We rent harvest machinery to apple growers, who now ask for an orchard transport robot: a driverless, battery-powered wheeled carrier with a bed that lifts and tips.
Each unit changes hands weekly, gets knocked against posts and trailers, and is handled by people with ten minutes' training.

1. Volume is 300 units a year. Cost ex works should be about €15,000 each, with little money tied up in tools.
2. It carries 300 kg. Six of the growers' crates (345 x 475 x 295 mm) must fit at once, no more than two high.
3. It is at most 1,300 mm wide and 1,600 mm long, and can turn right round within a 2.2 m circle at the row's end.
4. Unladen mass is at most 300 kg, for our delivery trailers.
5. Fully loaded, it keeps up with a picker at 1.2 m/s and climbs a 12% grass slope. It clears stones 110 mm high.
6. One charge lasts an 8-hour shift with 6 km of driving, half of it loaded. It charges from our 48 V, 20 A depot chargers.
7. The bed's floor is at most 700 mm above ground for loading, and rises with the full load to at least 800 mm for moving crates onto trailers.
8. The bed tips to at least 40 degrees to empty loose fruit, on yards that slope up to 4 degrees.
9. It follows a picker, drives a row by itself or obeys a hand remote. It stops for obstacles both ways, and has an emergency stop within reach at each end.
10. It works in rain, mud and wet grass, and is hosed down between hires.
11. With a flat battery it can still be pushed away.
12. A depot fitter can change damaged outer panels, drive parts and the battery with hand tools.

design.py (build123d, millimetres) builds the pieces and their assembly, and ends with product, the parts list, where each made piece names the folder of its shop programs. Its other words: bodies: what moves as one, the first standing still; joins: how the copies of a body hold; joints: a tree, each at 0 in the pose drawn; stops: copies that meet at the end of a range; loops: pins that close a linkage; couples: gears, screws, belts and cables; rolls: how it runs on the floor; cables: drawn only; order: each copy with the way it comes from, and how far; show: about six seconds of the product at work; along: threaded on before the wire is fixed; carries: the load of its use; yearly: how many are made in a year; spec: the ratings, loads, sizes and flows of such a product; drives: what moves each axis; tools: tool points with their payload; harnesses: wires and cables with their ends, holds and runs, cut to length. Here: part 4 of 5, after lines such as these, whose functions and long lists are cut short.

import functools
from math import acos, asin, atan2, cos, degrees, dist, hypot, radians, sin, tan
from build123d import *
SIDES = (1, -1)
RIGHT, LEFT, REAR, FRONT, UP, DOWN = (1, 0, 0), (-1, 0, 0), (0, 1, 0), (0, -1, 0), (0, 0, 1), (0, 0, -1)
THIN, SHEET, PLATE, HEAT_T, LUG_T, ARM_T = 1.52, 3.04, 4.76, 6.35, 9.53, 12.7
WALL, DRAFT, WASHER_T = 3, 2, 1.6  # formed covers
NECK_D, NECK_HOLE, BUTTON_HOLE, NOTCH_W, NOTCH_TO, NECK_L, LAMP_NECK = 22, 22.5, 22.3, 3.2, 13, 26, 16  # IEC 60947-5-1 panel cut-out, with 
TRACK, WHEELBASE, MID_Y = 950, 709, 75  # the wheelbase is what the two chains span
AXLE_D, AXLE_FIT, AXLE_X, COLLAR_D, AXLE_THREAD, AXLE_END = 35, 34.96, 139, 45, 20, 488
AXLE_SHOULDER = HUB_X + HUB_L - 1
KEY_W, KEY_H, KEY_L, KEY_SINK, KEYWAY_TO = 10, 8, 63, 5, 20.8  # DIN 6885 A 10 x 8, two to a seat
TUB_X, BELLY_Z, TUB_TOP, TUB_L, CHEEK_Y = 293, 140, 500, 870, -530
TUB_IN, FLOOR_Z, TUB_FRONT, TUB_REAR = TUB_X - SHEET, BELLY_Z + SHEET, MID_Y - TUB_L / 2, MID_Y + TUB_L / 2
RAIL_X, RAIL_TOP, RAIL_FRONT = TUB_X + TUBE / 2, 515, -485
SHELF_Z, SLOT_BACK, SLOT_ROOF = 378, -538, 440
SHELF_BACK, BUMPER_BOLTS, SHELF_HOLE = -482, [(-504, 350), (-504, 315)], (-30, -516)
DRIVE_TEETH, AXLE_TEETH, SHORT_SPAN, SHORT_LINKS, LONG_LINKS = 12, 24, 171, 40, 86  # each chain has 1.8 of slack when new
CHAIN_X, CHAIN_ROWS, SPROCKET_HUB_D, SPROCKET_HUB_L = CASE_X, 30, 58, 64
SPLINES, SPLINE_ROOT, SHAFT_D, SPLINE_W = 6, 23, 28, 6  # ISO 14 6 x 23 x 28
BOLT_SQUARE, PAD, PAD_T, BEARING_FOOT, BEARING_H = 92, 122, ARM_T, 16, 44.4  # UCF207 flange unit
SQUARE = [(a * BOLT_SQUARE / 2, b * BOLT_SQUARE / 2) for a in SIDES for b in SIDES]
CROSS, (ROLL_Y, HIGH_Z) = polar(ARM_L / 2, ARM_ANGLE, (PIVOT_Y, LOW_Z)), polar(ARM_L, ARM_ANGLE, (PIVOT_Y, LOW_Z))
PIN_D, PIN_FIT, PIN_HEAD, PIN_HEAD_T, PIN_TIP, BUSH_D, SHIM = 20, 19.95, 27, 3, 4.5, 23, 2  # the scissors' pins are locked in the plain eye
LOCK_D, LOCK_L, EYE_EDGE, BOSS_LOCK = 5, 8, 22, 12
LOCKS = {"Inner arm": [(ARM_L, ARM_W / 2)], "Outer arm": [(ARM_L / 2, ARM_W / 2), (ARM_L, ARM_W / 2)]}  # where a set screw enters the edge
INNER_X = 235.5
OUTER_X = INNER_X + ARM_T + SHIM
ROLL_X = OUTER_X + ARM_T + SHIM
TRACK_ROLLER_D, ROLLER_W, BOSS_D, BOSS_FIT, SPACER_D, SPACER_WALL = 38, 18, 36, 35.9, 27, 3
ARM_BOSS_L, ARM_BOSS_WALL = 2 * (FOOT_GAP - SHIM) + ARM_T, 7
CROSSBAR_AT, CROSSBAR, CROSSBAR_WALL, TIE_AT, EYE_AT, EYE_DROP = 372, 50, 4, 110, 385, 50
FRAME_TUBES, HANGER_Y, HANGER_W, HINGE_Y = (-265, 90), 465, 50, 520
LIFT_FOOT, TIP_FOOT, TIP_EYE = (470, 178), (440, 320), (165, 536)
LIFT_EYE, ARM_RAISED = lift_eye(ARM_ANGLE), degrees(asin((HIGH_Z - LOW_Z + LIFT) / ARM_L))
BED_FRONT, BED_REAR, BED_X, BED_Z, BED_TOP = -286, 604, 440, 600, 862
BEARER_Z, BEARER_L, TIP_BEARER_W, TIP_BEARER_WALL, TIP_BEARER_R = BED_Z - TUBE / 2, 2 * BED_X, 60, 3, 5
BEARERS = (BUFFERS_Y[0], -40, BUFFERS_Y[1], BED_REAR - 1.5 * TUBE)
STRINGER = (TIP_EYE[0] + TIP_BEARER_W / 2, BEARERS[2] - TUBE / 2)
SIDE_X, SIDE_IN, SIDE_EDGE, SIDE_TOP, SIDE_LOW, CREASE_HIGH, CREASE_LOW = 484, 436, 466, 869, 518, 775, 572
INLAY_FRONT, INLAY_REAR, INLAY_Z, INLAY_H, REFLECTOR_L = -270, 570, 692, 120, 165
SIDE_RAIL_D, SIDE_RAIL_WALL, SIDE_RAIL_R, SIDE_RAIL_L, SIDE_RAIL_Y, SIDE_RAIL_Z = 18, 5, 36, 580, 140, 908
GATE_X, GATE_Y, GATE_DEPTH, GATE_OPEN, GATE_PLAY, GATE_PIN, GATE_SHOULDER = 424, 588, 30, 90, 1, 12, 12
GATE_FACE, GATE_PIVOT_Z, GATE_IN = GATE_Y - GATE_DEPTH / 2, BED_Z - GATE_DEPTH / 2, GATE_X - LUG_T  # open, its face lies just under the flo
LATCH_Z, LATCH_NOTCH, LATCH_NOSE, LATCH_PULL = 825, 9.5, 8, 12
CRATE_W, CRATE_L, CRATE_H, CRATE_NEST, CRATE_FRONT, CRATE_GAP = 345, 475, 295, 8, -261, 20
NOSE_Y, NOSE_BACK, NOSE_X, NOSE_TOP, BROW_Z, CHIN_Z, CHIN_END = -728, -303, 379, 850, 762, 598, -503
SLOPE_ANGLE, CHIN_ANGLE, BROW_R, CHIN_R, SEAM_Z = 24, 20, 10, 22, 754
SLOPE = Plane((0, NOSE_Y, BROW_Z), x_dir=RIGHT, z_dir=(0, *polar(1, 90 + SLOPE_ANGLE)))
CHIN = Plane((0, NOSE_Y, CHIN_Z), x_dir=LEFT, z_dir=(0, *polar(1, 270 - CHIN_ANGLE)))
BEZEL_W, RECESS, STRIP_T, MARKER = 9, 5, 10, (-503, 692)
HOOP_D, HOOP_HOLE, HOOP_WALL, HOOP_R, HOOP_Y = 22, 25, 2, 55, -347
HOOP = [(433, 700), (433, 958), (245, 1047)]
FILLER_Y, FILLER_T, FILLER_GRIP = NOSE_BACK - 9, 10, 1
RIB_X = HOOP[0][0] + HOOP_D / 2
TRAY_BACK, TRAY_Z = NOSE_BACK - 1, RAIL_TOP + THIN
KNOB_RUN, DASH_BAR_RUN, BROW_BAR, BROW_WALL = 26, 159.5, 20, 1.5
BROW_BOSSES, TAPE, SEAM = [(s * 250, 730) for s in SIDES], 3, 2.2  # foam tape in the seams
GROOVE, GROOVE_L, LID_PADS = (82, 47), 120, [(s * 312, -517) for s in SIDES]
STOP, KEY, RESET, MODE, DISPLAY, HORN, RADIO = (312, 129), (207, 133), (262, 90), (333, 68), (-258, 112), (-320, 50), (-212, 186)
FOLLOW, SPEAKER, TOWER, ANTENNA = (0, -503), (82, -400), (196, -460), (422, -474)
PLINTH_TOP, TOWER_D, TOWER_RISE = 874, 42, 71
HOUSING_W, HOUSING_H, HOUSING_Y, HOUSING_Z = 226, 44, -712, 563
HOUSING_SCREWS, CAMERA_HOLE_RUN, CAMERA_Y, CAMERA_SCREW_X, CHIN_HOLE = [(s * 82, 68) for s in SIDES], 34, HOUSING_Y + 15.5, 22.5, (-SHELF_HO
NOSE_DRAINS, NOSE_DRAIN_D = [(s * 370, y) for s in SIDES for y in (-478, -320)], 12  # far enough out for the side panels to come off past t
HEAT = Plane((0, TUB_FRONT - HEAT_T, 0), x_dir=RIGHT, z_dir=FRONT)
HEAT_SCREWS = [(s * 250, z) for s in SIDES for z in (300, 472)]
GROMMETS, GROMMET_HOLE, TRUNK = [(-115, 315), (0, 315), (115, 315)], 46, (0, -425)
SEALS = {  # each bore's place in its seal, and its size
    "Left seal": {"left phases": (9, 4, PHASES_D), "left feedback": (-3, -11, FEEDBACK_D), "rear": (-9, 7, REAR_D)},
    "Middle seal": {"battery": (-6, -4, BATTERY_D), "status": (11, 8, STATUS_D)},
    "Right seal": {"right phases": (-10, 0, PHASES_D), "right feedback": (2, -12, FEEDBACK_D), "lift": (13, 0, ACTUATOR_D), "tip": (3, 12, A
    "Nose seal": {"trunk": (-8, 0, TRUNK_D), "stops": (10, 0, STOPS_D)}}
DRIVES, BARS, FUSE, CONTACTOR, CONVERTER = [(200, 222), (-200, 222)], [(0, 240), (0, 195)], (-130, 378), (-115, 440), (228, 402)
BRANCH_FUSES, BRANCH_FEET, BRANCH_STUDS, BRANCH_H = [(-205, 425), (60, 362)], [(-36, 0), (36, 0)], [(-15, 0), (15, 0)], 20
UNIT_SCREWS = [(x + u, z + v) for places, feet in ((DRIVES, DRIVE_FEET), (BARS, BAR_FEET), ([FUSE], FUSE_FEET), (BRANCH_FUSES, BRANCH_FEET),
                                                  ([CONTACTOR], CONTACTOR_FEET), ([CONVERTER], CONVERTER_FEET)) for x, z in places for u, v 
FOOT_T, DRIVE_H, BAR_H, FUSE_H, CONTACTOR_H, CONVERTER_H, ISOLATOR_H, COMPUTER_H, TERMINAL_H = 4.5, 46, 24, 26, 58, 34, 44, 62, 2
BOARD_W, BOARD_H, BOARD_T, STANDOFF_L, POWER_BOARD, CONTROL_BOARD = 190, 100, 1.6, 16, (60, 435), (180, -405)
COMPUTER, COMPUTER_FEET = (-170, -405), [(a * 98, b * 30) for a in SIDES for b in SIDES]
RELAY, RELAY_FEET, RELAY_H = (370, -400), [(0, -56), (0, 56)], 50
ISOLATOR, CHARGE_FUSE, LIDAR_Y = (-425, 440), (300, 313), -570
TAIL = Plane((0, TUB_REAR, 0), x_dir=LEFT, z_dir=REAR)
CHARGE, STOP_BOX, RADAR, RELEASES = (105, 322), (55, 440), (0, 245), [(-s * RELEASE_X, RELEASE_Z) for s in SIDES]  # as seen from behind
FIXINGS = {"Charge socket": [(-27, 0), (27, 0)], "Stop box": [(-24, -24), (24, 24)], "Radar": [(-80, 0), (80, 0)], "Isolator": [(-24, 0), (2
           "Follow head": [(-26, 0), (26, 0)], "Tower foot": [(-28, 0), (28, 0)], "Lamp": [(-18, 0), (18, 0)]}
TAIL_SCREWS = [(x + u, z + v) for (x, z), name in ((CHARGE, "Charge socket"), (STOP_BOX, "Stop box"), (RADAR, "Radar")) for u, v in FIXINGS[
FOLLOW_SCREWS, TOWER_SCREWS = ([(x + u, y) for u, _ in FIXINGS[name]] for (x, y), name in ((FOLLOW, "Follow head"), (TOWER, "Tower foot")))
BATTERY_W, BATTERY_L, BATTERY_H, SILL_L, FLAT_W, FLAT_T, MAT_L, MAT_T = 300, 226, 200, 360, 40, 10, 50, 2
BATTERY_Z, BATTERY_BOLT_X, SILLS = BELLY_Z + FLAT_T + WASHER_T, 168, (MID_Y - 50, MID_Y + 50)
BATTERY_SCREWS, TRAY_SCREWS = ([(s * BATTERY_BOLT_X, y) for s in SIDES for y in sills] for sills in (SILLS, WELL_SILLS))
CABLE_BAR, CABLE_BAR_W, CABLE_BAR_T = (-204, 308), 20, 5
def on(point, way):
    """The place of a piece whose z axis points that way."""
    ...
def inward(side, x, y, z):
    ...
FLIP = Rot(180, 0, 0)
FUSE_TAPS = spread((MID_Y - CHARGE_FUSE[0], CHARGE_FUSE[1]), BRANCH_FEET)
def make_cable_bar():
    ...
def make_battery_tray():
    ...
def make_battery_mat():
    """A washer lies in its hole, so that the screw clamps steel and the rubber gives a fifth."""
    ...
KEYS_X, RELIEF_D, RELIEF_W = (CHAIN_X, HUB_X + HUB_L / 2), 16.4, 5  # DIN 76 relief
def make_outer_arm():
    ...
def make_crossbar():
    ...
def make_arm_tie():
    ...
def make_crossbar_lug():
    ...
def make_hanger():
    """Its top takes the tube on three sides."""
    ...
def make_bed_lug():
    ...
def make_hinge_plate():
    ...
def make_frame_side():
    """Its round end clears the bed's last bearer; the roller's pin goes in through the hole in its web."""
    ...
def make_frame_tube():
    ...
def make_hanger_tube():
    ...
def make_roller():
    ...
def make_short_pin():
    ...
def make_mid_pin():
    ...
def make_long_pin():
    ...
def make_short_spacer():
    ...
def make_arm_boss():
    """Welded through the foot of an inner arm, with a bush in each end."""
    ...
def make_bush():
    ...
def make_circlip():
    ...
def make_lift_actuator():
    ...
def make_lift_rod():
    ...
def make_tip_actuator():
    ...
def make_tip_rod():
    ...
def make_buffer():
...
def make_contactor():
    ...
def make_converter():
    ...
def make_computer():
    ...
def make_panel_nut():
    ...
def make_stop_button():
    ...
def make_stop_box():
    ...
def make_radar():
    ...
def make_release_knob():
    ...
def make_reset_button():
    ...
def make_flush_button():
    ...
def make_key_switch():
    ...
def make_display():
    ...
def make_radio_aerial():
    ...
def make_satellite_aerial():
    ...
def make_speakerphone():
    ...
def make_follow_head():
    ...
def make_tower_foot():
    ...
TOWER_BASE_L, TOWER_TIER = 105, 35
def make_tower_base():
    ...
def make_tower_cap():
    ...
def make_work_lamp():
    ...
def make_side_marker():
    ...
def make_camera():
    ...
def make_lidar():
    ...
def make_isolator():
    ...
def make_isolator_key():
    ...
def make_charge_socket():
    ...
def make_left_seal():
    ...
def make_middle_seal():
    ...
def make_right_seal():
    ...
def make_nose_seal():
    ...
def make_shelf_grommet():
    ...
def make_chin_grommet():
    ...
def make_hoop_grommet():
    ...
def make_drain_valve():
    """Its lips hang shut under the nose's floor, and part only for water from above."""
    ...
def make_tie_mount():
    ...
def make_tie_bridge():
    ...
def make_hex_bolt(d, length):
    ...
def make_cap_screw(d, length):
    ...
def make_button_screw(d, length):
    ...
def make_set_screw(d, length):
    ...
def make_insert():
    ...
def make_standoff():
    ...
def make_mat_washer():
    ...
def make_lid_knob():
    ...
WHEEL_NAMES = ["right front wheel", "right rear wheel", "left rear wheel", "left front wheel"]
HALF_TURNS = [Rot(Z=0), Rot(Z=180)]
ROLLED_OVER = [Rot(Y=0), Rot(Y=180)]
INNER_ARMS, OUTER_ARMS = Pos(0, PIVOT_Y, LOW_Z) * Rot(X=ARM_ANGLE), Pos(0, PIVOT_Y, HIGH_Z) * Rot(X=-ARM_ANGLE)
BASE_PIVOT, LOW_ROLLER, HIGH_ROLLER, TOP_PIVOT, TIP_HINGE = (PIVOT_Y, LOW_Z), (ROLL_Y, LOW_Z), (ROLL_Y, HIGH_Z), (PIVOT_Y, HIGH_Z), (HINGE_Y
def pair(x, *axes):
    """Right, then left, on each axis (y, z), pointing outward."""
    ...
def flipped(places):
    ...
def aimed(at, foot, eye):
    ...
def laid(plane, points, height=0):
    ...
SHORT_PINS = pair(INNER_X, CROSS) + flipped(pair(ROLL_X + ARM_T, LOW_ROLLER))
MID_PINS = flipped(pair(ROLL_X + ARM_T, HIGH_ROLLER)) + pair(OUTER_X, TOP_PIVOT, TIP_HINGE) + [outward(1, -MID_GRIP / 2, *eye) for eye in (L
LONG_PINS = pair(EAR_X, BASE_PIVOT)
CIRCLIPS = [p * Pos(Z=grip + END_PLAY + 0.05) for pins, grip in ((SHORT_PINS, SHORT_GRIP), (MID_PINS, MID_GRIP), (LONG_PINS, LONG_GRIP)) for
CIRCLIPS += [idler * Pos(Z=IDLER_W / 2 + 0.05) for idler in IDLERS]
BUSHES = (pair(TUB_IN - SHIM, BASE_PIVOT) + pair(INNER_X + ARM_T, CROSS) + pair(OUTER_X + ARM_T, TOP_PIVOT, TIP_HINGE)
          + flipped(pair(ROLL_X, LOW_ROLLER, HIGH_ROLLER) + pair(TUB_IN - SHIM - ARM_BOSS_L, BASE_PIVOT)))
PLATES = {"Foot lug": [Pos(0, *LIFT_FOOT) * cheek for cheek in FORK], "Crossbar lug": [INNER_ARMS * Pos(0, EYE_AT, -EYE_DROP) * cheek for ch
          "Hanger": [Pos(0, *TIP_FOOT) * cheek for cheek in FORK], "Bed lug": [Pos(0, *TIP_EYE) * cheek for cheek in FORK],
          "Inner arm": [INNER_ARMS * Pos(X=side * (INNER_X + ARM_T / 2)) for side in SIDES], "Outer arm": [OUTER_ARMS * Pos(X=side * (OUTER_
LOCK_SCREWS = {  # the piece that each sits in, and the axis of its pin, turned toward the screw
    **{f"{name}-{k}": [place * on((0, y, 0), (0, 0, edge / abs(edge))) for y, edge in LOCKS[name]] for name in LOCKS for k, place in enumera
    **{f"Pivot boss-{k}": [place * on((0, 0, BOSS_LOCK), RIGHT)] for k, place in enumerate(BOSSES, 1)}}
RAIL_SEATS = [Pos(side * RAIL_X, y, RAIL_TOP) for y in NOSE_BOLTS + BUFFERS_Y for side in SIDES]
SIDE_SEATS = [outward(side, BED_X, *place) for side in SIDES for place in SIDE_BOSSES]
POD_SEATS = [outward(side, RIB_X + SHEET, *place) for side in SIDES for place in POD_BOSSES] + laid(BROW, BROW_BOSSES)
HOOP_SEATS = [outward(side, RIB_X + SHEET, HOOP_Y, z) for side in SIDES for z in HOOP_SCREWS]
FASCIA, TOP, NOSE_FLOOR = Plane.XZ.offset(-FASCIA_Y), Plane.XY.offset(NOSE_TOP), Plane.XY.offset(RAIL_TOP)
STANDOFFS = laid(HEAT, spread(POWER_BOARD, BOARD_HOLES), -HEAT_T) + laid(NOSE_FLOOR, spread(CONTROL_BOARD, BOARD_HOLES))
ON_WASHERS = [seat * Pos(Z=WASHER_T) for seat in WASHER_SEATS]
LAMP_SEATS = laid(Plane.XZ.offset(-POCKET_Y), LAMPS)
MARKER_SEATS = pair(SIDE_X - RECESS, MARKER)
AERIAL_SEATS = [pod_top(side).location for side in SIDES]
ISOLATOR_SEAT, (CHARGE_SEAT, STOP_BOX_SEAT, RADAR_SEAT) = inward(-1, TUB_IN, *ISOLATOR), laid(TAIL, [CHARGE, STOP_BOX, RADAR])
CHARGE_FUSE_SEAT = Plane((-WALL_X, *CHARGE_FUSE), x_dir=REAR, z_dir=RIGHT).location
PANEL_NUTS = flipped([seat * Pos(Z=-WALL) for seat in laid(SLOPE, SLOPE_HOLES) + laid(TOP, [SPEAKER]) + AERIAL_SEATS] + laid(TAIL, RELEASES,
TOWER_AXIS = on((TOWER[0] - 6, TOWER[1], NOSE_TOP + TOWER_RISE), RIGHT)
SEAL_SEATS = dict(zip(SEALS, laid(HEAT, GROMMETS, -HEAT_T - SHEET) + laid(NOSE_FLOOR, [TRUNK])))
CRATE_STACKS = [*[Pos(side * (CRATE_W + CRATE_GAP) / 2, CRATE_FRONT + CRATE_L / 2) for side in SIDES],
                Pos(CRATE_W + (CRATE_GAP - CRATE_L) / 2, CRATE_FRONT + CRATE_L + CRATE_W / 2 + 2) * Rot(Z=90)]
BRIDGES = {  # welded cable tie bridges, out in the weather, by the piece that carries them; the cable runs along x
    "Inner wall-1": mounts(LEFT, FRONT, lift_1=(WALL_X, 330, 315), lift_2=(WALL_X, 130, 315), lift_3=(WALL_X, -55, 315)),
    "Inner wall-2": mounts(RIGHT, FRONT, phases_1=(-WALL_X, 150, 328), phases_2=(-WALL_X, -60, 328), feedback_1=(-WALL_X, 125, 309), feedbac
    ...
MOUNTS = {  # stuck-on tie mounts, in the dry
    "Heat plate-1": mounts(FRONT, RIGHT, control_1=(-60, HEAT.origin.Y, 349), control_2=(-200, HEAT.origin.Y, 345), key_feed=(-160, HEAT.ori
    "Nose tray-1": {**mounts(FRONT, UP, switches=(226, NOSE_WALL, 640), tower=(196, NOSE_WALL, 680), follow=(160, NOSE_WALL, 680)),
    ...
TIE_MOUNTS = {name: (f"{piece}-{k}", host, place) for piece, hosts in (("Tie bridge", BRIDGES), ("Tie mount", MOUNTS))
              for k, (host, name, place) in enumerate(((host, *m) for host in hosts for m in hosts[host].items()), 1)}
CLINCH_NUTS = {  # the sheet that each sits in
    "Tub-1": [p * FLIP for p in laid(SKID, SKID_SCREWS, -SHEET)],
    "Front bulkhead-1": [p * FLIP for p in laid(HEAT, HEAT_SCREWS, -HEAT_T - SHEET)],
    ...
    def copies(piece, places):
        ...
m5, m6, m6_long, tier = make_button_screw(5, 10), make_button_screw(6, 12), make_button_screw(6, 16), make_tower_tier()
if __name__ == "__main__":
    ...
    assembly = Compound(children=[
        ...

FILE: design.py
        *copies(make_outer_arm(), PLATES["Outer arm"]),  # Outer arm
        INNER_ARMS * Pos(Y=CROSSBAR_AT) * make_crossbar(),  # Crossbar-1
        *copies(make_crossbar_lug(), PLATES["Crossbar lug"]),  # Crossbar lug
        OUTER_ARMS * Pos(Y=TIE_AT) * make_arm_tie(),  # Arm tie-1
        *copies(make_frame_side(), [Pos(Z=HIGH_Z) * turn * Pos(X=-TUB_IN) for turn in reversed(ROLLED_OVER)]),  # Frame side
        *copies(make_frame_tube(), [Pos(0, y, HIGH_Z) for y in FRAME_TUBES]),  # Frame tube
        Pos(0, HANGER_Y, HIGH_Z) * make_hanger_tube(),  # Hanger tube-1
        *copies(make_hanger(), PLATES["Hanger"]),  # Hanger
        *copies(make_roller(), pair(ROLL_X, LOW_ROLLER, HIGH_ROLLER)),  # Roller
        *copies(make_short_pin(), SHORT_PINS),  # Short pin
        *copies(make_mid_pin(), MID_PINS),  # Mid pin
        *copies(make_long_pin(), LONG_PINS),  # Long pin
        *copies(make_circlip(), CIRCLIPS),  # Circlip
        *copies(make_set_screw(LOCK_D, LOCK_L), [axis * Pos(Z=PIN_FIT / 2 + LOCK_L) for axes in LOCK_SCREWS.values() for axis in axes]),  # Lock screw
        *copies(make_bush(), BUSHES),  # Bush
        *copies(make_short_spacer(), pair(INNER_X + ARM_T, HIGH_ROLLER)),  # Short spacer
        *copies(make_arm_boss(), pair(TUB_IN - SHIM - ARM_BOSS_L, BASE_PIVOT)),  # Arm boss
        aimed(LIFT_FOOT, LIFT_FOOT, LIFT_EYE) * make_lift_actuator(),  # Lift actuator-1
        aimed(LIFT_EYE, LIFT_FOOT, LIFT_EYE) * make_lift_rod(),  # Lift rod-1
        aimed(TIP_FOOT, TIP_FOOT, TIP_EYE) * make_tip_actuator(),  # Tip actuator-1
        aimed(TIP_EYE, TIP_FOOT, TIP_EYE) * make_tip_rod(),  # Tip rod-1
        *copies(make_buffer(), RAIL_SEATS[4:]),  # Buffer

        Location() * make_bed_pan(),  # Bed pan-1
        Location() * make_headboard(),  # Headboard-1
        *copies(make_bearer(), [Pos(0, y, BEARER_Z) for y in BEARERS]),  # Bearer
        Pos(0, TIP_EYE[0], BEARER_Z) * make_tip_bearer(),  # Tip bearer-1
        Pos(0, sum(STRINGER) / 2, BEARER_Z) * Rot(Z=90) * make_stringer(),  # Stringer-1
        *copies(make_corner_post(), [Pos(side * (BED_X + FLAT_T / 2), BEARERS[3]) for side in SIDES]),  # Corner post
        *copies(make_bed_lug(), PLATES["Bed lug"]),  # Bed lug
        *copies(make_hinge_plate(), [Pos(side * (OUTER_X + ARM_T / 2), *TIP_HINGE) for side in SIDES]),  # Hinge plate
        Location() * make_right_side_cover(),  # Right side cover-1
        Location() * make_left_side_cover(),  # Left side cover-1
        *copies(make_side_inlay(), pair(SIDE_X - WALL, ((INLAY_FRONT + INLAY_REAR - REFLECTOR_L) / 2, INLAY_Z))),  # Side inlay
        *copies(make_reflector(), pair(SIDE_X - WALL, (INLAY_REAR - REFLECTOR_L / 2, INLAY_Z))),  # Reflector
        *copies(make_side_boss(), SIDE_SEATS),  # Side boss
        *copies(make_insert(), [place * FLIP for place in SIDE_SEATS + POD_SEATS + laid(CHIN, HOUSING_SCREWS)]),  # Insert
        *copies(m5, [place * Pos(Z=-THIN) * FLIP for place in SIDE_SEATS]),  # Side screw
        *copies(make_side_rail(), [Pos(Y=SIDE_RAIL_Y) * turn * Pos(X=SIDE_RAIL_X) for turn in HALF_TURNS]),  # Side rail
        *copies(make_rail_post(), [Pos(side * SIDE_RAIL_X, SIDE_RAIL_Y, SIDE_RAIL_Z - POST_L - 2) for side in SIDES]),  # Rail post
        *copies(m5, [inward(side, BED_X - THIN, *place) for side in SIDES for place in RAIL_SCREWS]),  # Rail screw
        Location() * make_tailgate(),  # Tailgate-1
        *copies(make_gate_cheek(), [Pos(side * (GATE_X - LUG_T / 2), GATE_Y, GATE_PIVOT_Z) for side in SIDES]),  # Gate cheek
        *copies(make_gate_ear(), [Pos(side * (GATE_X + GATE_PLAY + LUG_T / 2), GATE_Y, GATE_PIVOT_Z) for side in SIDES]),  # Gate ear
        *copies(make_striker(), [Pos(0, GATE_Y, LATCH_Z) * turn * Pos(X=BED_X - THIN) for turn in ROLLED_OVER]),  # Striker
        *copies(make_gate_pivot(), flipped(pair(GATE_X + GATE_PLAY, (GATE_Y, GATE_PIVOT_Z)))),  # Gate pivot
        *copies(make_latch_body(), pair(GATE_IN, (GATE_Y, LATCH_Z))),  # Latch body
        *copies(make_latch_pin(), pair(GATE_IN, (GATE_Y, LATCH_Z))),  # Latch pin
        *copies(make_crate(), [Pos(Z=BED_Z + THIN + k * (CRATE_H - CRATE_NEST)) * stack for k in (0, 1) for stack in CRATE_STACKS]),  # Crate

        Location() * make_nose_tray(),  # Nose tray-1
        *copies(make_drain_valve(), laid(NOSE_FLOOR, NOSE_DRAINS)),  # Drain valve
        *copies(make_nose_rib(), [Pos(X=side * (RIB_X + SHEET / 2)) for side in SIDES]),  # Nose rib
        *copies(make_brow_bar(), laid(SLOPE, [(0, KNOB_RUN), (0, DASH_BAR_RUN)], -WALL - BROW_BAR / 2)),  # Brow bar
        *copies(make_brow_tab(), laid(BROW, BROW_BOSSES)),  # Brow tab
        *copies(make_nose_foot(), [Pos(side * RAIL_X, 0, TRAY_Z) for side in SIDES]),  # Nose foot
        *copies(make_hex_bolt(8, 20), [place * Pos(Z=THIN + PLATE) for place in RAIL_SEATS[:4]]),  # Nose bolt
        Location() * make_nose_front(),  # Nose front-1
        *copies(m6, ON_WASHERS[2:10]),  # Chin screw
        Location() * make_nose_lid(),  # Nose lid-1
        *copies(m6, ON_WASHERS[10:]),  # Lid screw
        SLOPE.location * Pos(Y=KNOB_RUN) * make_lid_knob(),  # Lid knob-1
        *copies(make_lid_pad(), laid(TOP, LID_PADS)),  # Lid pad
        Location() * make_right_pod(),  # Right pod-1
        Location() * make_left_pod(),  # Left pod-1
        *copies(make_pod_cheek(), [Pos(X=side * (NOSE_X + SEAM + WALL / 2)) for side in SIDES]),  # Pod cheek
        *copies(make_pod_filler(), [Pos(Y=FILLER_Y) * turn for turn in HALF_TURNS]),  # Pod filler
        *copies(make_side_tape(), [Pos(X=side * (NOSE_X + SEAM - TAPE / 2)) for side in SIDES]),  # Side tape
        Pos(0, NOSE_Y + WALL / 2, SEAM_Z + TAPE / 2) * make_brow_tape(),  # Brow tape-1
        Location() * make_right_light_band(),  # Right light band-1
        Location() * make_left_light_band(),  # Left light band-1
        Location() * make_right_light_strip(),  # Right light strip-1
        Location() * make_left_light_strip(),  # Left light strip-1
        *copies(make_bezel(), [Pos(X=side * (SIDE_X - RECESS + WALL)) for side in SIDES]),  # Bezel
        *copies(make_corner_strip(), pair(SIDE_X, (NOSE_BACK - 8, INLAY_Z - 2))),  # Corner strip
        *copies(make_side_marker(), MARKER_SEATS),  # Side marker
        *copies(make_pod_boss(), POD_SEATS),  # Pod boss
        *copies(m5, [place * Pos(Z=-SHEET) * FLIP for place in POD_SEATS]),  # Pod screw
        Pos(Y=HOOP_Y) * make_hoop(),  # Hoop-1
        *copies(make_hoop_grommet(), [pod_top(side, (HOOP[0][0], HOOP_Y)).location * Pos(Z=-WALL) for side in SIDES]),  # Hoop grommet
        *copies(make_crush_sleeve(), [place * Pos(Z=-SHEET - HOOP_D) for place in HOOP_SEATS]),  # Crush sleeve
        *copies(make_button_screw(6, 30), [place * Pos(Z=-SHEET - HOOP_D) * FLIP for place in HOOP_SEATS]),  # Hoop screw
        Location() * make_camera_housing(),  # Camera housing-1
        *copies(make_button_screw(5, 12), [place * FLIP for place in laid(CHIN, HOUSING_SCREWS, -WALL - THIN)]),  # Housing screw
        Pos(0, CAMERA_Y, HOUSING_Z) * make_camera(),  # Camera-1
        *copies(make_button_screw(3, 14), [on((side * CAMERA_SCREW_X, CAMERA_Y, HOUSING_Z - HOUSING_H / 2), DOWN) for side in SIDES]),  # Camera screw
        SLOPE.location * make_switch_plate(),  # Switch plate-1
        SLOPE.location * make_display_plate(),  # Display plate-1
        SLOPE.location * Pos(*STOP, THIN) * make_stop_button(),  # Stop button-1
        SLOPE.location * Pos(*KEY, THIN) * make_key_switch(),  # Key switch-1
        SLOPE.location * Pos(*RESET, THIN) * make_reset_button(),  # Reset button-1
        *copies(make_flush_button(), laid(SLOPE, [MODE, HORN], THIN)),  # Flush button
        SLOPE.location * Pos(*DISPLAY, THIN) * make_display(),  # Display-1
        SLOPE.location * Pos(*RADIO) * make_radio_aerial(),  # Radio aerial-1
        *copies(make_satellite_aerial(), AERIAL_SEATS),  # Satellite aerial
        Location() * make_plinth(),  # Plinth-1
        Pos(*FOLLOW, PLINTH_TOP) * make_follow_head(),  # Follow head-1

        *copies(make_button_screw(5, 35), flipped(laid(TOP, FOLLOW_SCREWS, -WALL))),  # Head screw
        Pos(*SPEAKER, NOSE_TOP) * make_speakerphone(),  # Speakerphone-1
        Pos(*TOWER, NOSE_TOP) * make_tower_foot(),  # Tower foot-1
        *copies(make_button_screw(5, 12), flipped(laid(TOP, TOWER_SCREWS, -WALL))),  # Tower screw
        TOWER_AXIS * make_tower_base(),  # Tower base-1
        TOWER_AXIS * Pos(Z=TOWER_BASE_L) * tier,  # Green tier-1
        TOWER_AXIS * Pos(Z=TOWER_BASE_L + TOWER_TIER) * tier,  # Amber tier-1
        TOWER_AXIS * Pos(Z=TOWER_BASE_L + 2 * TOWER_TIER) * tier,  # Red tier-1
        TOWER_AXIS * Pos(Z=TOWER_BASE_L + 3 * TOWER_TIER) * make_tower_cap(),  # Tower cap-1
        *copies(make_panel_nut(), PANEL_NUTS),  # Panel nut

        Pos(Z=BELLY_Z) * make_battery_tray(),  # Battery tray-1
        *copies(make_button_screw(8, 16), [on((*place, BELLY_Z - SHEET), DOWN) for place in TRAY_SCREWS]),  # Tray screw
        *copies(make_battery_mat(), [Pos(x, y, BATTERY_Z - WASHER_T) * HALF_TURNS[x < 0] for x, y in BATTERY_SCREWS]),  # Battery mat
        *copies(make_mat_washer(), [Pos(*place, BATTERY_Z - WASHER_T) for place in BATTERY_SCREWS]),  # Mat washer
        Pos(0, MID_Y, BATTERY_Z) * make_battery(),  # Battery-1
        *copies(make_cap_screw(8, 16), [Pos(*place, BATTERY_Z + 4) for place in BATTERY_SCREWS]),  # Battery screw
        HEAT.location * make_heat_plate(),  # Heat plate-1
        *copies(m6_long, laid(HEAT, HEAT_SCREWS)),  # Plate screw
        *copies(make_motor_drive(), laid(HEAT, DRIVES)),  # Motor drive
        *copies(make_bus_bar(), laid(HEAT, BARS)),  # Bus bar
        HEAT.location * Pos(*FUSE) * make_main_fuse(),  # Main fuse-1
        *copies(make_branch_fuse(), laid(HEAT, BRANCH_FUSES)),  # Branch fuse
        HEAT.location * Pos(*CONTACTOR) * make_contactor(),  # Contactor-1
        HEAT.location * Pos(*CONVERTER) * make_converter(),  # Converter-1
        *copies(m5, laid(HEAT, UNIT_SCREWS, FOOT_T)),  # Unit screw
        *copies(make_standoff(), STANDOFFS),  # Standoff
        HEAT.location * Pos(*POWER_BOARD, STANDOFF_L - HEAT_T) * make_power_board(),  # Power board-1
        Pos(*CONTROL_BOARD, RAIL_TOP + STANDOFF_L) * make_control_board(),  # Control board-1
        *copies(make_button_screw(3, 8), [place * Pos(Z=STANDOFF_L + BOARD_T) for place in STANDOFFS]),  # Board screw
        Pos(*COMPUTER, TRAY_Z) * make_computer(),  # Computer-1
        Pos(*RELAY, TRAY_Z) * make_safety_relay(),  # Safety relay-1
        *copies(m6, laid(NOSE_FLOOR, FLOOR_SCREWS, THIN + FOOT_T)),  # Computer screw
        Pos(0, LIDAR_Y, SHELF_Z) * make_lidar(),  # Lidar-1
        *copies(m5, [on((side * 22, LIDAR_Y, SHELF_Z - SHEET), DOWN) for side in SIDES]),  # Lidar screw
        *copies(make_work_lamp(), LAMP_SEATS),  # Work lamp
        *copies(m5, [seat * Pos(*place, -WALL) * FLIP for seat in LAMP_SEATS + MARKER_SEATS for place in FIXINGS["Lamp"]]),  # Lamp screw
        ISOLATOR_SEAT * make_isolator(),  # Isolator-1
        *copies(m6, [ISOLATOR_SEAT * Pos(*place, -SHEET) * FLIP for place in FIXINGS["Isolator"]]),  # Isolator screw
        ISOLATOR_SEAT * Pos(Z=-52) * Rot(Y=180) * make_isolator_key(),  # Isolator key-1
        CHARGE_SEAT * make_charge_socket(),  # Charge socket-1
        CHARGE_FUSE_SEAT * make_charge_fuse(),  # Charge fuse-1
        *copies(m5, [CHARGE_FUSE_SEAT * Pos(*place, FOOT_T) for place in BRANCH_FEET]),  # Holder screw
        STOP_BOX_SEAT * make_stop_box(),  # Stop box-1
        RADAR_SEAT * make_radar(),  # Radar-1
        *copies(m6, laid(TAIL, TAIL_SCREWS, FOOT_T)),  # Tail screw
        *copies(make_release_knob(), laid(TAIL, RELEASES)),  # Release knob
        SEAL_SEATS["Left seal"] * make_left_seal(),  # Left seal-1
        SEAL_SEATS["Middle seal"] * make_middle_seal(),  # Middle seal-1
        SEAL_SEATS["Right seal"] * make_right_seal(),  # Right seal-1
        SEAL_SEATS["Nose seal"] * make_nose_seal(),  # Nose seal-1
        Pos(*SHELF_HOLE, SHELF_Z - SHEET) * make_shelf_grommet(),  # Shelf grommet-1
        CHIN.location * Pos(*CHIN_HOLE, -WALL - THIN) * make_chin_grommet(),  # Chin grommet-1
        Pos(0, *CABLE_BAR) * make_cable_bar(),  # Cable bar-1
        *copies(make_tie_bridge(), [place for places in BRIDGES.values() for place in places.values()]),  # Tie bridge
        *copies(make_tie_mount(), [place for places in MOUNTS.values() for place in places.values()]),  # Tie mount
    ])


# ---------------------------------------------------------------- product

def n(name, *numbers):
    return [f"{name}-{k}" for k in numbers]


def first(name, count):
    return n(name, *range(1, count + 1))


def batch(name, index, size):
    """The index-th run of so many copies, counted from 1."""
    return n(name, *range((index - 1) * size + 1, index * size + 1))


def made(material, finish, *names):
    return {name: {"folder": name.lower().replace(" ", "_"), "material": material, "finish": finish} for name in names}


def bought(what, finish, grams, threads=None, material=None, **more):
    return {"bought": what, "finish": finish, "grams": grams, **({"threads": threads} if threads else {}), **({"material": material} if material else {}), **more}


def standard(what, finish, *names):
    return {name: {"bought": what, "finish": finish} for name in names}


def thread(male, d, pitch, start, end):
    return [{"male": male, "d": d, "pitch": pitch, "from": list(start), "to": list(end)}]


def tapped(d, points, low, high):
    return [t for p in points for t in thread(False, d, COARSE[d], (*p, high), (*p, low))]


def necked():
    return thread(True, NECK_D, 1, (0, 0, 0), (0, 0, -NECK_L))


def join(kind, copies, onto):
    return [[copy, onto, kind] for copy in copies]


def put(copies, way=UP, travel=60):
    return {"put": [copies] if isinstance(copies, str) else copies, "from": list(way), "travel": travel}


def lead(copies, *moves):
    return {"put": [copies] if isinstance(copies, str) else copies, "path": [list(move) for move in moves]}


def lower(copies, way, travel):
    """Let down from above, then pushed home."""
    return lead(copies, Vector(way) * travel, (0, 0, 450))


def group(name, start, *steps):
    return {"group": name, "steps": [{"put": [start]}, *steps]}


def out(side):
    return (side, 0, 0)


COARSE = {3: 0.5, 5: 0.8, 6: 1, 8: 1.25, 10: 1.5, 12: 1.75, 20: 2.5}
STEEL, S355, COLD_ROLLED, ALU = "mild steel S235", "structural steel S355", "steel DC01", "aluminium 5052-H32"
BLACK, SILVER, DARK, ZINC = "#15161a paint", "#b4b7bd paint", "black plastic", "zinc steel"
GEAR_MOTOR = "brushless gear motor 48 V 1.5 kW 3000 rpm, planetary reducer 22:1, spring brake 8 N m with hand release and release switch, splined shaft, Hall sensors and 1024-line encoder, IP65"
FLANGE_UNIT = "flange bearing unit UCF207, triple-lip seals, 35 bore"
IDLER = "idler sprocket 530, 13 teeth, on a sealed ball bearing 6004"
ACTUATOR = "linear actuator 48 V 10 kN, {} stroke, self-locking to 18 kN, IP66, with end switches, position sensor, CAN driver with enable input, and a hand crank socket"
SIGNAL_TOWER = "signal tower 12 V 3 W, three tiers, folding foot"
PLUNGER = "spring indexing plunger M12 with rest position, 8 pin, 12 stroke"
ISOLATOR_UNIT = "battery isolator switch 60 V 150 A"
BY_SIDE = list(enumerate(SIDES, 1))
SHEET_OF_NUT = [sheet for sheet, places in CLINCH_NUTS.items() for _ in places]
NUT_PLACES = [place for places in CLINCH_NUTS.values() for place in places]

pieces = {
    **made(STEEL, BLACK, "Tub", "Inner wall", "Bearing pad", "Jack pad", "Motor pad", "Front bulkhead", "Rear bulkhead", "Top rail", "Battery sill", "Battery tray", "Bumper",
           "Arm tie", "Side rail", "Rail post", "Hoop", "Crush sleeve", "Nose rib", "Nose foot", "Brow bar", "Brow tab", "Grass guard", "Cable bar", "Bay front", "Bay rim", "Short spacer"),
    **made(S355, BLACK, "Pivot ear", "Foot lug", "Foot plate", "Pivot boss", "Arm boss", "Inner arm", "Outer arm", "Crossbar", "Crossbar lug", "Frame side", "Frame tube", "Hanger tube", "Hanger", "Hub"),
    **made(STEEL, "#33373f paint", "Bumper plate"),
    **made(COLD_ROLLED, BLACK, "Chain cover", "Front panel", "Isolator panel", "Rear panel", "Rear cover", "Slot cover", "Slot roof", "Nose tray"),
    **made(COLD_ROLLED, SILVER, "Bed pan", "Headboard"),
    **made(S355, SILVER, "Bearer", "Tip bearer", "Stringer", "Corner post", "Bed lug", "Hinge plate", "Tailgate", "Gate cheek", "Gate ear", "Striker"),
    **made("alloy steel 42CrMo4", ZINC, "Axle", "Short pin", "Mid pin", "Long pin", "Roller"),
    **made(S355, ZINC, "Track", "Idler sleeve"),
    **made("ASA", "#14161e plastic", "Front cover", "Pocket rim", "Bezel", "Corner strip"),
    **made("ASA", SILVER, "Nose front", "Nose lid", "Right pod", "Left pod", "Pod cheek", "Right side cover", "Left side cover"),
    **made("ASA", "grey plastic", "Side boss", "Pod boss"),
    **made("ASA", "#e6e7ec plastic", "Camera housing", "Plinth"),
    **made("acrylic", "white plastic", "Right light band", "Left light band"),
    **made("acrylic", "#30382c plastic", "Side inlay"),
    **made(ALU, SILVER, "Switch plate", "Display plate"),
    **made(ALU, "aluminium", "Heat plate", "Bay lid"),
    **made("rubber EPDM", "black rubber", "Battery mat", "Cover lap"),
    **made("foam", "black rubber", "Lid gasket", "Rim gasket", "Pod filler"),  # closed-cell EPDM
    **made("FR4", "green", "Power board", "Control board"),
    # Screws that go into tapped metal, inserts, rivet nuts and clinch nuts carry a locking patch
    **standard("ISO4017 M12x35", ZINC, "Bearing bolt"),
    **standard("ISO4017 M10x16", ZINC, "Bumper bolt"),
    **standard("ISO4017 M10x120", ZINC, "Idler bolt"),
    **standard("ISO4017 M8x20", ZINC, "Nose bolt"),
    **standard("ISO4762 M10x30", ZINC, "Motor screw"),
    **standard("ISO4762 M8x16", ZINC, "Battery screw"),
    **standard("ISO7380 M8x20", ZINC, "Track screw"),
    **standard("ISO7380 M8x16", "stainless steel", "Tray screw"),
    **standard("ISO7380 M6x12", "stainless steel", "Case screw", "Chin screw", "Lid screw", "Computer screw", "Isolator screw", "Tail screw"),
    **standard("ISO7380 M6x12", "black zinc steel", "Panel screw", "Rear screw"),
    **standard("ISO7380 M6x16", "black zinc steel", "Cover screw", "Plate screw", "Bay screw"),
    **standard("ISO7380 M6x30", "stainless steel", "Hoop screw"),
    **standard("ISO7380 M5x10", "stainless steel", "Side screw", "Rail screw", "Pod screw", "Unit screw", "Lidar screw", "Lamp screw", "Holder screw"),
    **standard("ISO7380 M5x12", "stainless steel", "Housing screw", "Tower screw"),
    **standard("ISO7380 M5x35", "stainless steel", "Head screw"),
    **standard("ISO7380 M3x8", "stainless steel", "Board screw"),
    **standard("ISO7380 M3x14", "stainless steel", "Camera screw"),
    **standard("ISO4026 M5x8", ZINC, "Lock screw"),
    **standard("ISO4026 M6x6", ZINC, "Ring screw", "Pinion screw"),
    **standard("ISO4026 M6x8", ZINC, "Sprocket screw"),
    **standard("ISO7040 M20", ZINC, "Hub nut"),
    **standard("ISO10511 M10", ZINC, "Idler nut"),
    **standard("ISO7040 M8", ZINC, "Track nut"),
    **standard("ISO10511 M10x1.25", ZINC, "Wheel nut"),
    **standard("ISO7089 M6", "black zinc steel", "Cover washer"),
    **standard("ISO7089 M8", ZINC, "Mat washer"),
    **standard("ISO7089 M10", ZINC, "Idler washer"),
    **standard("CLINCH M6", ZINC, "Clinch nut"),
    **standard("STANDOFF M3x16", ZINC, "Standoff"),
    **standard("INSERT M5x8", "brass", "Insert"),
    "Rivet nut M6": bought("blind rivet nut M6, flush head", ZINC, 4, tapped(6, [(0, 0)], -13, 0), "steel"),
    "Rivet nut M8": bought("blind rivet nut M8, flush head", ZINC, 6, tapped(8, [(0, 0)], -13, 0), "steel"),
    "Weld nut": bought("weld nut DIN 929 M10", BLACK, 9, tapped(10, [(0, 0)], 0, 8), STEEL),
    "Panel nut": bought("panel nut M22 x 1", DARK, 3, thread(False, NECK_D, 1, (0, 0, 0), (0, 0, 4))),
    "Hub washer": bought("heavy washer 20.5 x 50 x 6", ZINC, 76, material="steel"),
    "Wheel stud": bought("knurled wheel stud M10 x 1.25 x 28", ZINC, 24, thread(True, 10, 1.25, (0, 0, 10), (0, 0, 28)), "steel"),
    "Axle key": bought("parallel key DIN 6885 A 10 x 8 x 63", "steel", 38, material="steel"),
    "Gasket stop": bought("spacer washer 6.4 x 10 x 2", "stainless steel", 1, material="stainless steel 304"),
    "Circlip": bought("circlip DIN 471 20 x 1.2", "stainless steel", 2, material="spring steel", flexible=True),
    "Axle clip": bought("circlip DIN 471 35 x 1.5", "stainless steel", 4, material="spring steel", flexible=True),
    "Bush": bought("flanged dry bush 20 x 23 x 11.5, flange 30, PTFE lined", "bronze", 12),
    "Gate pivot": bought("shoulder screw ISO 7379 12 x 12, M10, alloy steel", ZINC, 36, thread(True, 10, 1.5, (0, 0, 0), (0, 0, -16))),
    "Lid knob": bought("thumb screw M6 x 14", DARK, 8, thread(True, 6, 1, (0, 0, 0), (0, 0, -14))),
    "Lid pad": bought("rubber pad 26 x 13 x 6, self-adhesive", "black rubber", 2, material="rubber EPDM"),
    "Latch body": bought(PLUNGER, "stainless steel", 40, thread(True, 12, 1.75, (0, 0, 0), (0, 0, LATCH_NOSE))),
    "Latch pin": bought(PLUNGER, "stainless steel", 35),
    "Buffer": bought("rubber buffer 36 x 45 with M8 stud", "black rubber", 75, thread(True, 8, 1.25, (0, 0, 0), (0, 0, -16))),
    "Tyre": bought("tubeless lug tyre 17 x 8-8", "black rubber", 4800, material="rubber NR"),
    "Rim": bought("steel rim 8 x 6.25, 4 x 110, with valve", "dark grey paint", 2300, material="steel"),
    "Bearing housing": bought(FLANGE_UNIT, "#24405c paint", 1100),
    "Bearing ring": bought(FLANGE_UNIT, "steel", 280, thread(False, 6, 1, (23.5, 0, BEARING_H - 6), (AXLE_D / 2, 0, BEARING_H - 6))),
    "Axle sprocket": bought("sprocket 530, 24 hardened teeth, 35 bore with two keyways", "steel", 1400, thread(False, 6, 1, (SPROCKET_HUB_D / 2, 0, 0), (KEYWAY_TO, 0, 0))),
    "Drive sprocket": bought("twin sprocket 530, 12 hardened teeth, splined bore 6 x 23 x 28", "steel", 450, thread(False, 6, 1, (22, 0, 0), (SHAFT_D / 2, 0, 0))),
    "Idler sprocket": bought(IDLER, "steel", 200),
    "Idler ring": bought(IDLER, "steel", 35),
    "Short chain": bought(f"O-ring roller chain 530, 40 kN, {SHORT_LINKS} links", "blackened steel", 780),
    "Long chain": bought(f"O-ring roller chain 530, 40 kN, {LONG_LINKS} links", "blackened steel", 1680),
    "Gear motor": bought(GEAR_MOTOR, "#3a3d42 paint", 11000),
    "Motor shaft": bought(GEAR_MOTOR, "steel", 820),
    "Lift actuator": bought(ACTUATOR.format(200), "aluminium", 4300),
    "Lift rod": bought(ACTUATOR.format(200), "stainless steel", 800),
    "Tip actuator": bought(ACTUATOR.format(150), "aluminium", 4100),
    "Tip rod": bought(ACTUATOR.format(150), "stainless steel", 700),
    "Crate": bought("harvest crate, polypropylene", "#f4b414 plastic", 1800, material="PP", prop=True),
    "Reflector": bought("amber side reflector 165 x 120, self-adhesive", "#a8602c plastic", 80, material="acrylic"),
    "Battery": bought("LiFePO4 battery pack 51.2 V 50 Ah, 100 A, 200 A peak, with BMS protection, thermistors and a switched charge port, IP65", "#27466e paint", 23000),
    "Motor drive": bought("brushless motor drive 48 V 40 A, 100 A peak, CAN, brake output with open-circuit check", "aluminium", 850),
    "Bus bar": bought("insulated bus bar 150 A, four M6 terminals", DARK, 140),
    "Main fuse": bought("fuse holder with 70 V 100 A fuse", DARK, 110),
    "Branch fuse": bought("fuse holder with 80 V 20 A maxi blade fuse, M6 terminals", DARK, 45),
    "Charge fuse": bought("sealed fuse holder with leads and 80 V 25 A maxi blade fuse, IP67", DARK, 60),
    "Contactor": bought("sealed contactor 150 A with mirror contact, 12 V 3 W coil", DARK, 380),
    "Safety relay": bought("safety relay 12 V 2 W, two channels, monitored reset, force-guided contacts: two make, one break", "#d8b818 plastic", 220),
    "Converter": bought("DC-DC converter 48 V to 12 V 120 W", "aluminium", 380),
    "Isolator": bought(ISOLATOR_UNIT, DARK, 260, tapped(6, FIXINGS["Isolator"], 0, 12)),
    "Isolator key": bought(ISOLATOR_UNIT, "#c8321e plastic", 30),
    "Charge socket": bought("flanged charge socket 80 V 25 A with two pilot contacts and cap, IP67", DARK, 70),
    "Stop box": bought("emergency stop button in a box, two break contacts, M12 socket, IP67", "#a01820 plastic", 190),
    "Radar": bought("obstacle radar 12 V 3 W, 150 degrees wide, CAN, IP69K", DARK, 250),
    "Release knob": bought("pull knob with Bowden cable, turn to lock", "#c8321e plastic", 130, necked()),
    "Computer": bought("navigation computer 12 V 40 W with dual RTK receiver, inertial sensor, modem and remote-control radio", "#2b2d31 paint", 1500),
    "Camera": bought("stereo depth camera, USB, IP65", DARK, 110, tapped(3, [(s * CAMERA_SCREW_X, 0) for s in SIDES], -12.5, -6.5)),
    "Lidar": bought("planar lidar, USB, IP65", DARK, 190, tapped(5, [(s * 22, 0) for s in SIDES], 0, 10)),
    "Stop button": bought("sealed one-piece emergency stop button 22 mm, two break contacts, M12 socket", "#a01820 plastic", 50, necked()),
    "Key switch": bought("key switch 22 mm, 60 V 3 A", "#2a2826 plastic", 55, necked()),
    "Reset button": bought("raised push button 22 mm", "#151c36 plastic", 25, necked()),
    "Flush button": bought("flush push button 22 mm", "stainless steel", 25, necked()),
    "Display": bought("panel display 12 V 2 W, CAN, 22 mm mount", "#7d8796 plastic", 130, necked()),
    "Radio aerial": bought("puck antenna, LTE and 2.4 GHz", "#4a5064 plastic", 40, necked()),
    "Satellite aerial": bought("multiband GNSS antenna", "white plastic", 180, necked()),
    "Speakerphone": bought("speaker with microphone array, USB, IP65", "#20232f plastic", 300, necked()),
    "Follow head": bought("follow-wire sensor 12 V, spring reel with length and angle outputs", "#20232f plastic", 380, tapped(5, FIXINGS["Follow head"], 0, 11)),
    "Tower foot": bought(SIGNAL_TOWER, DARK, 110, tapped(5, FIXINGS["Tower foot"], 0, 11)),
    "Tower base": bought(SIGNAL_TOWER, "white plastic", 80),
    "Green tier": bought(SIGNAL_TOWER, "#1cb5a0 plastic", 25),
    "Amber tier": bought(SIGNAL_TOWER, "#ffa018 plastic", 25),
    "Red tier": bought(SIGNAL_TOWER, "#e0143c plastic", 25),
    "Tower cap": bought(SIGNAL_TOWER, "white plastic", 10),
    "Work lamp": bought("LED work lamp 12 V 5 W", "#8b909c plastic", 60, tapped(5, FIXINGS["Lamp"], 0, 8)),
    "Side marker": bought("amber LED side marker 12 V 1 W", "#e0a828 plastic", 35, tapped(5, FIXINGS["Lamp"], 0, 8)),
    **{name: bought(f"split cable seal for a {GROMMET_HOLE} hole, bores " + ", ".join(f"{d:g}" for _, _, d in bores.values()), "black rubber", 16, material="rubber EPDM") for name, bores in SEALS.items()},
    "Shelf grommet": bought("rubber grommet 19 bore, for 3 mm sheet", "black rubber", 3, material="rubber EPDM"),
    "Chin grommet": bought("rubber grommet 19 bore, for 4.5 mm sheet", "black rubber", 3, material="rubber EPDM"),
    "Hoop grommet": bought("rubber grommet 21.5 bore, for 3 mm sheet", "black rubber", 3, material="rubber EPDM"),
    "Bay vent": bought("push-in breather with PTFE membrane, IP67", "black rubber", 2, material="rubber EPDM"),
    "Drain valve": bought(f"push-in rubber lip valve for a {NOSE_DRAIN_D} hole in 1.5 mm sheet", "black rubber", 1, material="rubber EPDM"),
    "Tie bridge": bought("weld-on cable tie bridge", BLACK, 3, material=STEEL),
    "Tie mount": bought("cable tie mount 20 x 20, self-adhesive", DARK, 1, material="PA6"),
    "Side tape": bought("closed-cell EPDM foam tape 3 x 3, self-adhesive", "black rubber", 1, material="foam"),
    "Brow tape": bought("closed-cell EPDM foam strip 3 x 3, self-adhesive", "black rubber", 1, material="foam"),
    **{f"{side} light strip": bought(f"flexible LED strip 12 V 5 W, 42 x 600, IP67, self-adhesive, laid on the {side.lower()}", "white plastic", 50) for side in ("Right", "Left")},
}
for name, threads in {
    "Bearing pad": tapped(12, SQUARE, 0, PAD_T), "Motor pad": tapped(10, SQUARE, 0, PAD_T),
    "Battery sill": tapped(8, [(s * BATTERY_BOLT_X, 0) for s in SIDES], -FLAT_T / 2, FLAT_T / 2), "Heat plate": tapped(5, UNIT_SCREWS, -HEAT_T, 0),
    "Axle": thread(True, AXLE_THREAD, 2.5, (0, 0, AXLE_SHOULDER + RELIEF_W), (0, 0, AXLE_END)),
    "Side rail": [t for y, z in RAIL_SCREWS for t in thread(False, 5, 0.8, (-SIDE_RAIL_D / 2, y - SIDE_RAIL_Y, z), (SIDE_RAIL_WALL - SIDE_RAIL_D / 2, y - SIDE_RAIL_Y, z))],
    "Inner wall": [t for place in FUSE_TAPS for t in thread(False, 5, COARSE[5], (0, *place), (PLATE, *place))],
    "Gate ear": thread(False, 10, COARSE[10], *[(s * LUG_T / 2, 0, 0) for s in SIDES]),
    "Gate cheek": thread(False, 12, COARSE[12], *[(s * LUG_T / 2, 0, LATCH_Z - GATE_PIVOT_Z) for s in SIDES]),
    "Pivot boss": thread(False, LOCK_D, COARSE[LOCK_D], (BOSS_FIT / 2, 0, BOSS_LOCK), (PIN_D / 2, 0, BOSS_LOCK)),
    **{name: [t for y, edge in locks for t in tapped(LOCK_D, [(0, y)], PIN_D / 2 * edge / abs(edge), edge)] for name, locks in LOCKS.items()},
}.items():
    pieces[name]["threads"] = threads

TOWER_PARTS = ["Tower foot-1", "Tower base-1", "Green tier-1", "Amber tier-1", "Red tier-1", "Tower cap-1"]
SIDE_COVERS, PODS, BANDS = ["Right side cover-1", "Left side cover-1"], ["Right pod-1", "Left pod-1"], ["Right light band-1", "Left light band-1"]
STRIPS = ["Right light strip-1", "Left light strip-1"]
CLIP_OF = {pin: f"Circlip-{k}" for k, pin in enumerate(first("Short pin", 4) + first("Mid pin", 10) + first("Long pin", 2) + first("Idler sleeve", 4), 1)}
LAPS_ON = {1: [1], 2: [2, 3], 3: [4], 4: [5], 5: [6, 7], 6: [8]}  # by chain cover


def mounts_on(*hosts):
    return [copy for copy, host, _ in TIE_MOUNTS.values() if host in hosts]


def locks_in(*names):
    """The set screws in these pieces or copies, each with the way that it comes out."""
    screws = [(host, axis) for host, axes in LOCK_SCREWS.items() for axis in axes]
    return {f"Lock screw-{k}": Plane(axis).z_dir for k, (host, axis) in enumerate(screws, 1) if host.startswith(names)}


def clipped(name, *numbers):
    return n(name, *numbers) + [CLIP_OF[pin] for pin in n(name, *numbers)]


CLEVISES = {7: ("lift foot pin", "chassis", LIFT_FOOT), 8: ("lift eye pin", "inner arms", LIFT_EYE), 9: ("tip foot pin", "lift frame", TIP_FOOT), 10: ("tip eye pin", "bed", TIP_EYE)}
bodies = {
    "chassis": ["Tub-1"],
    **{wheel: [f"{name}-{k}" for name in ("Axle", "Axle clip", "Axle sprocket", "Sprocket screw", "Hub", "Grass guard", "Hub washer", "Hub nut", "Rim", "Tyre")]
       + batch("Bearing ring", k, 2) + batch("Ring screw", k, 2) + batch("Axle key", k, 4) + batch("Wheel stud", k, 4) + batch("Wheel nut", k, 4)
       for k, wheel in enumerate(WHEEL_NAMES, 1)},
    **{f"{side} motor": [f"{name}-{k}" for name in ("Motor shaft", "Drive sprocket", "Pinion screw")] for k, side in ((1, "right"), (2, "left"))},
    **{f"idler {k}": [f"Idler sprocket-{k}"] for k in range(1, 5)},
    "inner arms": first("Inner arm", 2) + ["Crossbar-1"] + first("Crossbar lug", 2) + n("Bush", 1, 2, 3, 4, 13, 14) + first("Short spacer", 2) + first("Arm boss", 2) + clipped("Mid pin", 1, 2)
                  + mounts_on("Inner arm-1", "Crossbar-1") + [*locks_in("Inner arm")],
    "outer arms": first("Outer arm", 2) + ["Arm tie-1", *locks_in("Outer arm")] + n("Bush", 5, 6) + clipped("Short pin", 1, 2, 3, 4),
    "lift frame": first("Frame side", 2) + first("Frame tube", 2) + first("Hanger", 2) + n("Pivot boss", 3, 4, 5, 6) + clipped("Mid pin", 3, 4, 5, 6)
                  + ["Hanger tube-1", *locks_in(*n("Pivot boss", 3, 4, 5, 6))],
    **{f"roller {k}": [f"Roller-{k}", f"Bush-{k + 8}"] for k in range(1, 5)},
    "lift case": ["Lift actuator-1"], "lift rod": ["Lift rod-1"], "tip case": ["Tip actuator-1"], "tip rod": ["Tip rod-1"],
    **{name: clipped("Mid pin", k) for k, (name, _, _) in CLEVISES.items()},  # the actuators' pins float between head and circlip
    "bed": ["Bed pan-1", "Headboard-1", "Tip bearer-1", "Stringer-1", *SIDE_COVERS, *first("Bearer", 4), *n("Bush", 7, 8), *first("Rail screw", 8), *first("Crate", 6),
            *[c for name in ("Side boss", "Insert", "Side screw") for c in first(name, 12)],
            *[c for name in ("Bed lug", "Hinge plate", "Side inlay", "Reflector", "Side rail", "Rail post", "Gate pivot", "Gate ear", "Striker", "Corner post") for c in first(name, 2)]],
    "tailgate": ["Tailgate-1"] + first("Latch body", 2) + first("Gate cheek", 2),
    "right latch": ["Latch pin-1"], "left latch": ["Latch pin-2"],
}

joins = [  # steel is MIG welded; plastics are bonded with methacrylate adhesive
    # Eyes that share a pin are drilled out and reamed in line after welding. Bearing units and what is screwed to the tub's walls are bedded on sealant.
    *join("weld", first("Inner wall", 2) + batch("Bearing pad", 2, 4) + ["Front bulkhead-1", "Rear bulkhead-1", "Bay front-1", "Foot plate-1"] + first("Top rail", 2)
          + first("Pivot boss", 2) + first("Battery sill", 2) + first("Jack pad", 4), "Tub-1"),
    *join("weld", first("Foot lug", 2), "Foot plate-1"), *join("weld", first("Top rail", 2) + ["Front bulkhead-1", "Bay front-1"], "Bay rim-1"),
    ["Rim gasket-1", "Bay rim-1", "glue"], ["Lid gasket-1", "Bay front-1", "glue"], *join("glue", first("Pocket rim", 2), "Front cover-1"), *join("glue", first("Lid pad", 2), "Nose lid-1"),
    *[[f"Cover lap-{k}", f"Chain cover-{cover}", "glue"] for cover, laps in LAPS_ON.items() for k in laps],
    *join("weld", first("Gate ear", 2), "Bearer-4"), *join("weld", first("Striker", 2), "Bed pan-1"),
    *join("glue", ["Left seal-1", "Middle seal-1", "Right seal-1"], "Front bulkhead-1"), ["Nose seal-1", "Nose tray-1", "glue"],  # with polyurethane sealant
    *[[f"{name}-{k}", pod, "glue"] for k, pod in enumerate(PODS, 1) for name in ("Pod filler", "Hoop grommet")],  # with polyurethane sealant
    *join("weld", first("Foot lug", 2) + first("Inner wall", 2) + first("Top rail", 2), "Rear bulkhead-1"), *join("weld", first("Inner wall", 2), "Front bulkhead-1"),
    *join("weld", n("Battery sill", 3, 4), "Battery tray-1"), *[[f"Battery mat-{k}", f"Battery sill-{4 - k % 2}", "glue"] for k in range(1, 5)],
    *join("weld", first("Weld nut", 4) + ["Slot roof-1"], "Bumper-1"), *join("weld", first("Gate cheek", 2), "Tailgate-1"),
    *[[clip, pin, "snap"] for pin, clip in CLIP_OF.items()],
    *join("weld", first("Inner arm", 2) + first("Crossbar lug", 2), "Crossbar-1"), *join("weld", first("Outer arm", 2), "Arm tie-1"),
    *join("weld", first("Hanger", 2), "Hanger tube-1"),
    *join("weld", ["Headboard-1", "Tip bearer-1"] + first("Bearer", 4) + first("Corner post", 2), "Bed pan-1"), *join("weld", first("Corner post", 2), "Bearer-4"),
    *join("weld", first("Bed lug", 2), "Tip bearer-1"), *join("weld", ["Tip bearer-1", "Bearer-3"], "Stringer-1"),
    *join("weld", first("Nose rib", 2) + first("Nose foot", 2), "Nose tray-1"), *join("weld", first("Brow tab", 2), "Brow bar-1"), *join("weld", first("Crush sleeve", 4), "Hoop-1"),
    *join("glue", n("Pod boss", 7, 8) + ["Brow tape-1"], "Nose front-1"),
    *[j for k in (1, 2) for j in (
        *join("weld", batch("Bearing pad", k, 2) + [f"Motor pad-{k}", f"Pivot ear-{k}"], f"Inner wall-{k}"),
        *join("weld", first("Frame tube", 2) + ["Hanger tube-1"] + n("Pivot boss", k + 2, k + 4), f"Frame side-{k}"),
        *join("weld", n("Bearer", 3, 4), f"Hinge plate-{k}"), *join("weld", first("Brow bar", 2), f"Nose rib-{k}"), *join("weld", n("Rail post", k), f"Side rail-{k}"),
        *join("crimp", batch("Rivet nut M6", k, 6) + n("Rivet nut M8", k, k + 2, k + 4, k + 6), f"Top rail-{k}"),
        *join("glue", batch("Side boss", k, 6) + [f"Side inlay-{k}", f"Reflector-{k}"], SIDE_COVERS[k - 1]),
        *join("glue", batch("Pod boss", k, 3) + [STRIPS[k - 1], f"Bezel-{k}", f"Corner strip-{k}", f"Pod cheek-{k}"], PODS[k - 1]),
        *join("weld", [f"Arm boss-{k}", f"Short spacer-{k}"], f"Inner arm-{k}"), [BANDS[k - 1], STRIPS[k - 1], "glue"], [f"Side tape-{k}", f"Pod cheek-{k}", "glue"])],
    *[j for k in range(1, 5) for j in (
        *join("weld", n("Grass guard", k), f"Hub-{k}"), *join("press", batch("Wheel stud", k, 4), f"Hub-{k}"),
        *join("press", n("Tyre", k), f"Rim-{k}"))],  # the beads are levered on and held on their seats by the air
    *[[f"Bush-{k}", seat, "press"] for k, seat in enumerate(first("Arm boss", 2) + first("Inner arm", 2) + first("Outer arm", 2) + first("Hinge plate", 2) + first("Roller", 4) + first("Arm boss", 2), 1)],
    *[[f"Clinch nut-{k}", sheet, "press"] for k, sheet in enumerate(SHEET_OF_NUT, 1)],
    *[[f"Insert-{k}", boss, "press"] for k, boss in enumerate(first("Side boss", 12) + first("Pod boss", 8) + 2 * ["Camera housing-1"], 1)],
    *join("press", batch("Standoff", 1, 6), "Heat plate-1"), *join("press", batch("Standoff", 2, 6) + first("Drain valve", 4), "Nose tray-1"),
    ["Rivet nut M6-13", "Brow bar-1", "crimp"], *join("weld", first("Inner wall", 2), "Cable bar-1"),
    ["Isolator key-1", "Isolator-1", "press"],
    *[[copy, host, "weld" if host in BRIDGES else "glue"] for copy, host, _ in TIE_MOUNTS.values()],
    *join("rests", first("Crate", 3), "Bed pan-1"), *[[f"Crate-{k + 3}", f"Crate-{k}", "rests"] for k in (1, 2, 3)],
]


def hinge(name, base, moves, axis, x=0, **more):
    return {"name": name, "type": "hinge", "on": base, "moves": moves, "at": [x, *axis], "axis": list(RIGHT), **more}


def stroke(name, foot, eye, length):
    return {"name": name, "type": "slide", "on": f"{name} case", "moves": f"{name} rod", "at": [0, *eye],
            "axis": [0, *((b - a) / dist(foot, eye) for a, b in zip(foot, eye))], "range": [0, length]}
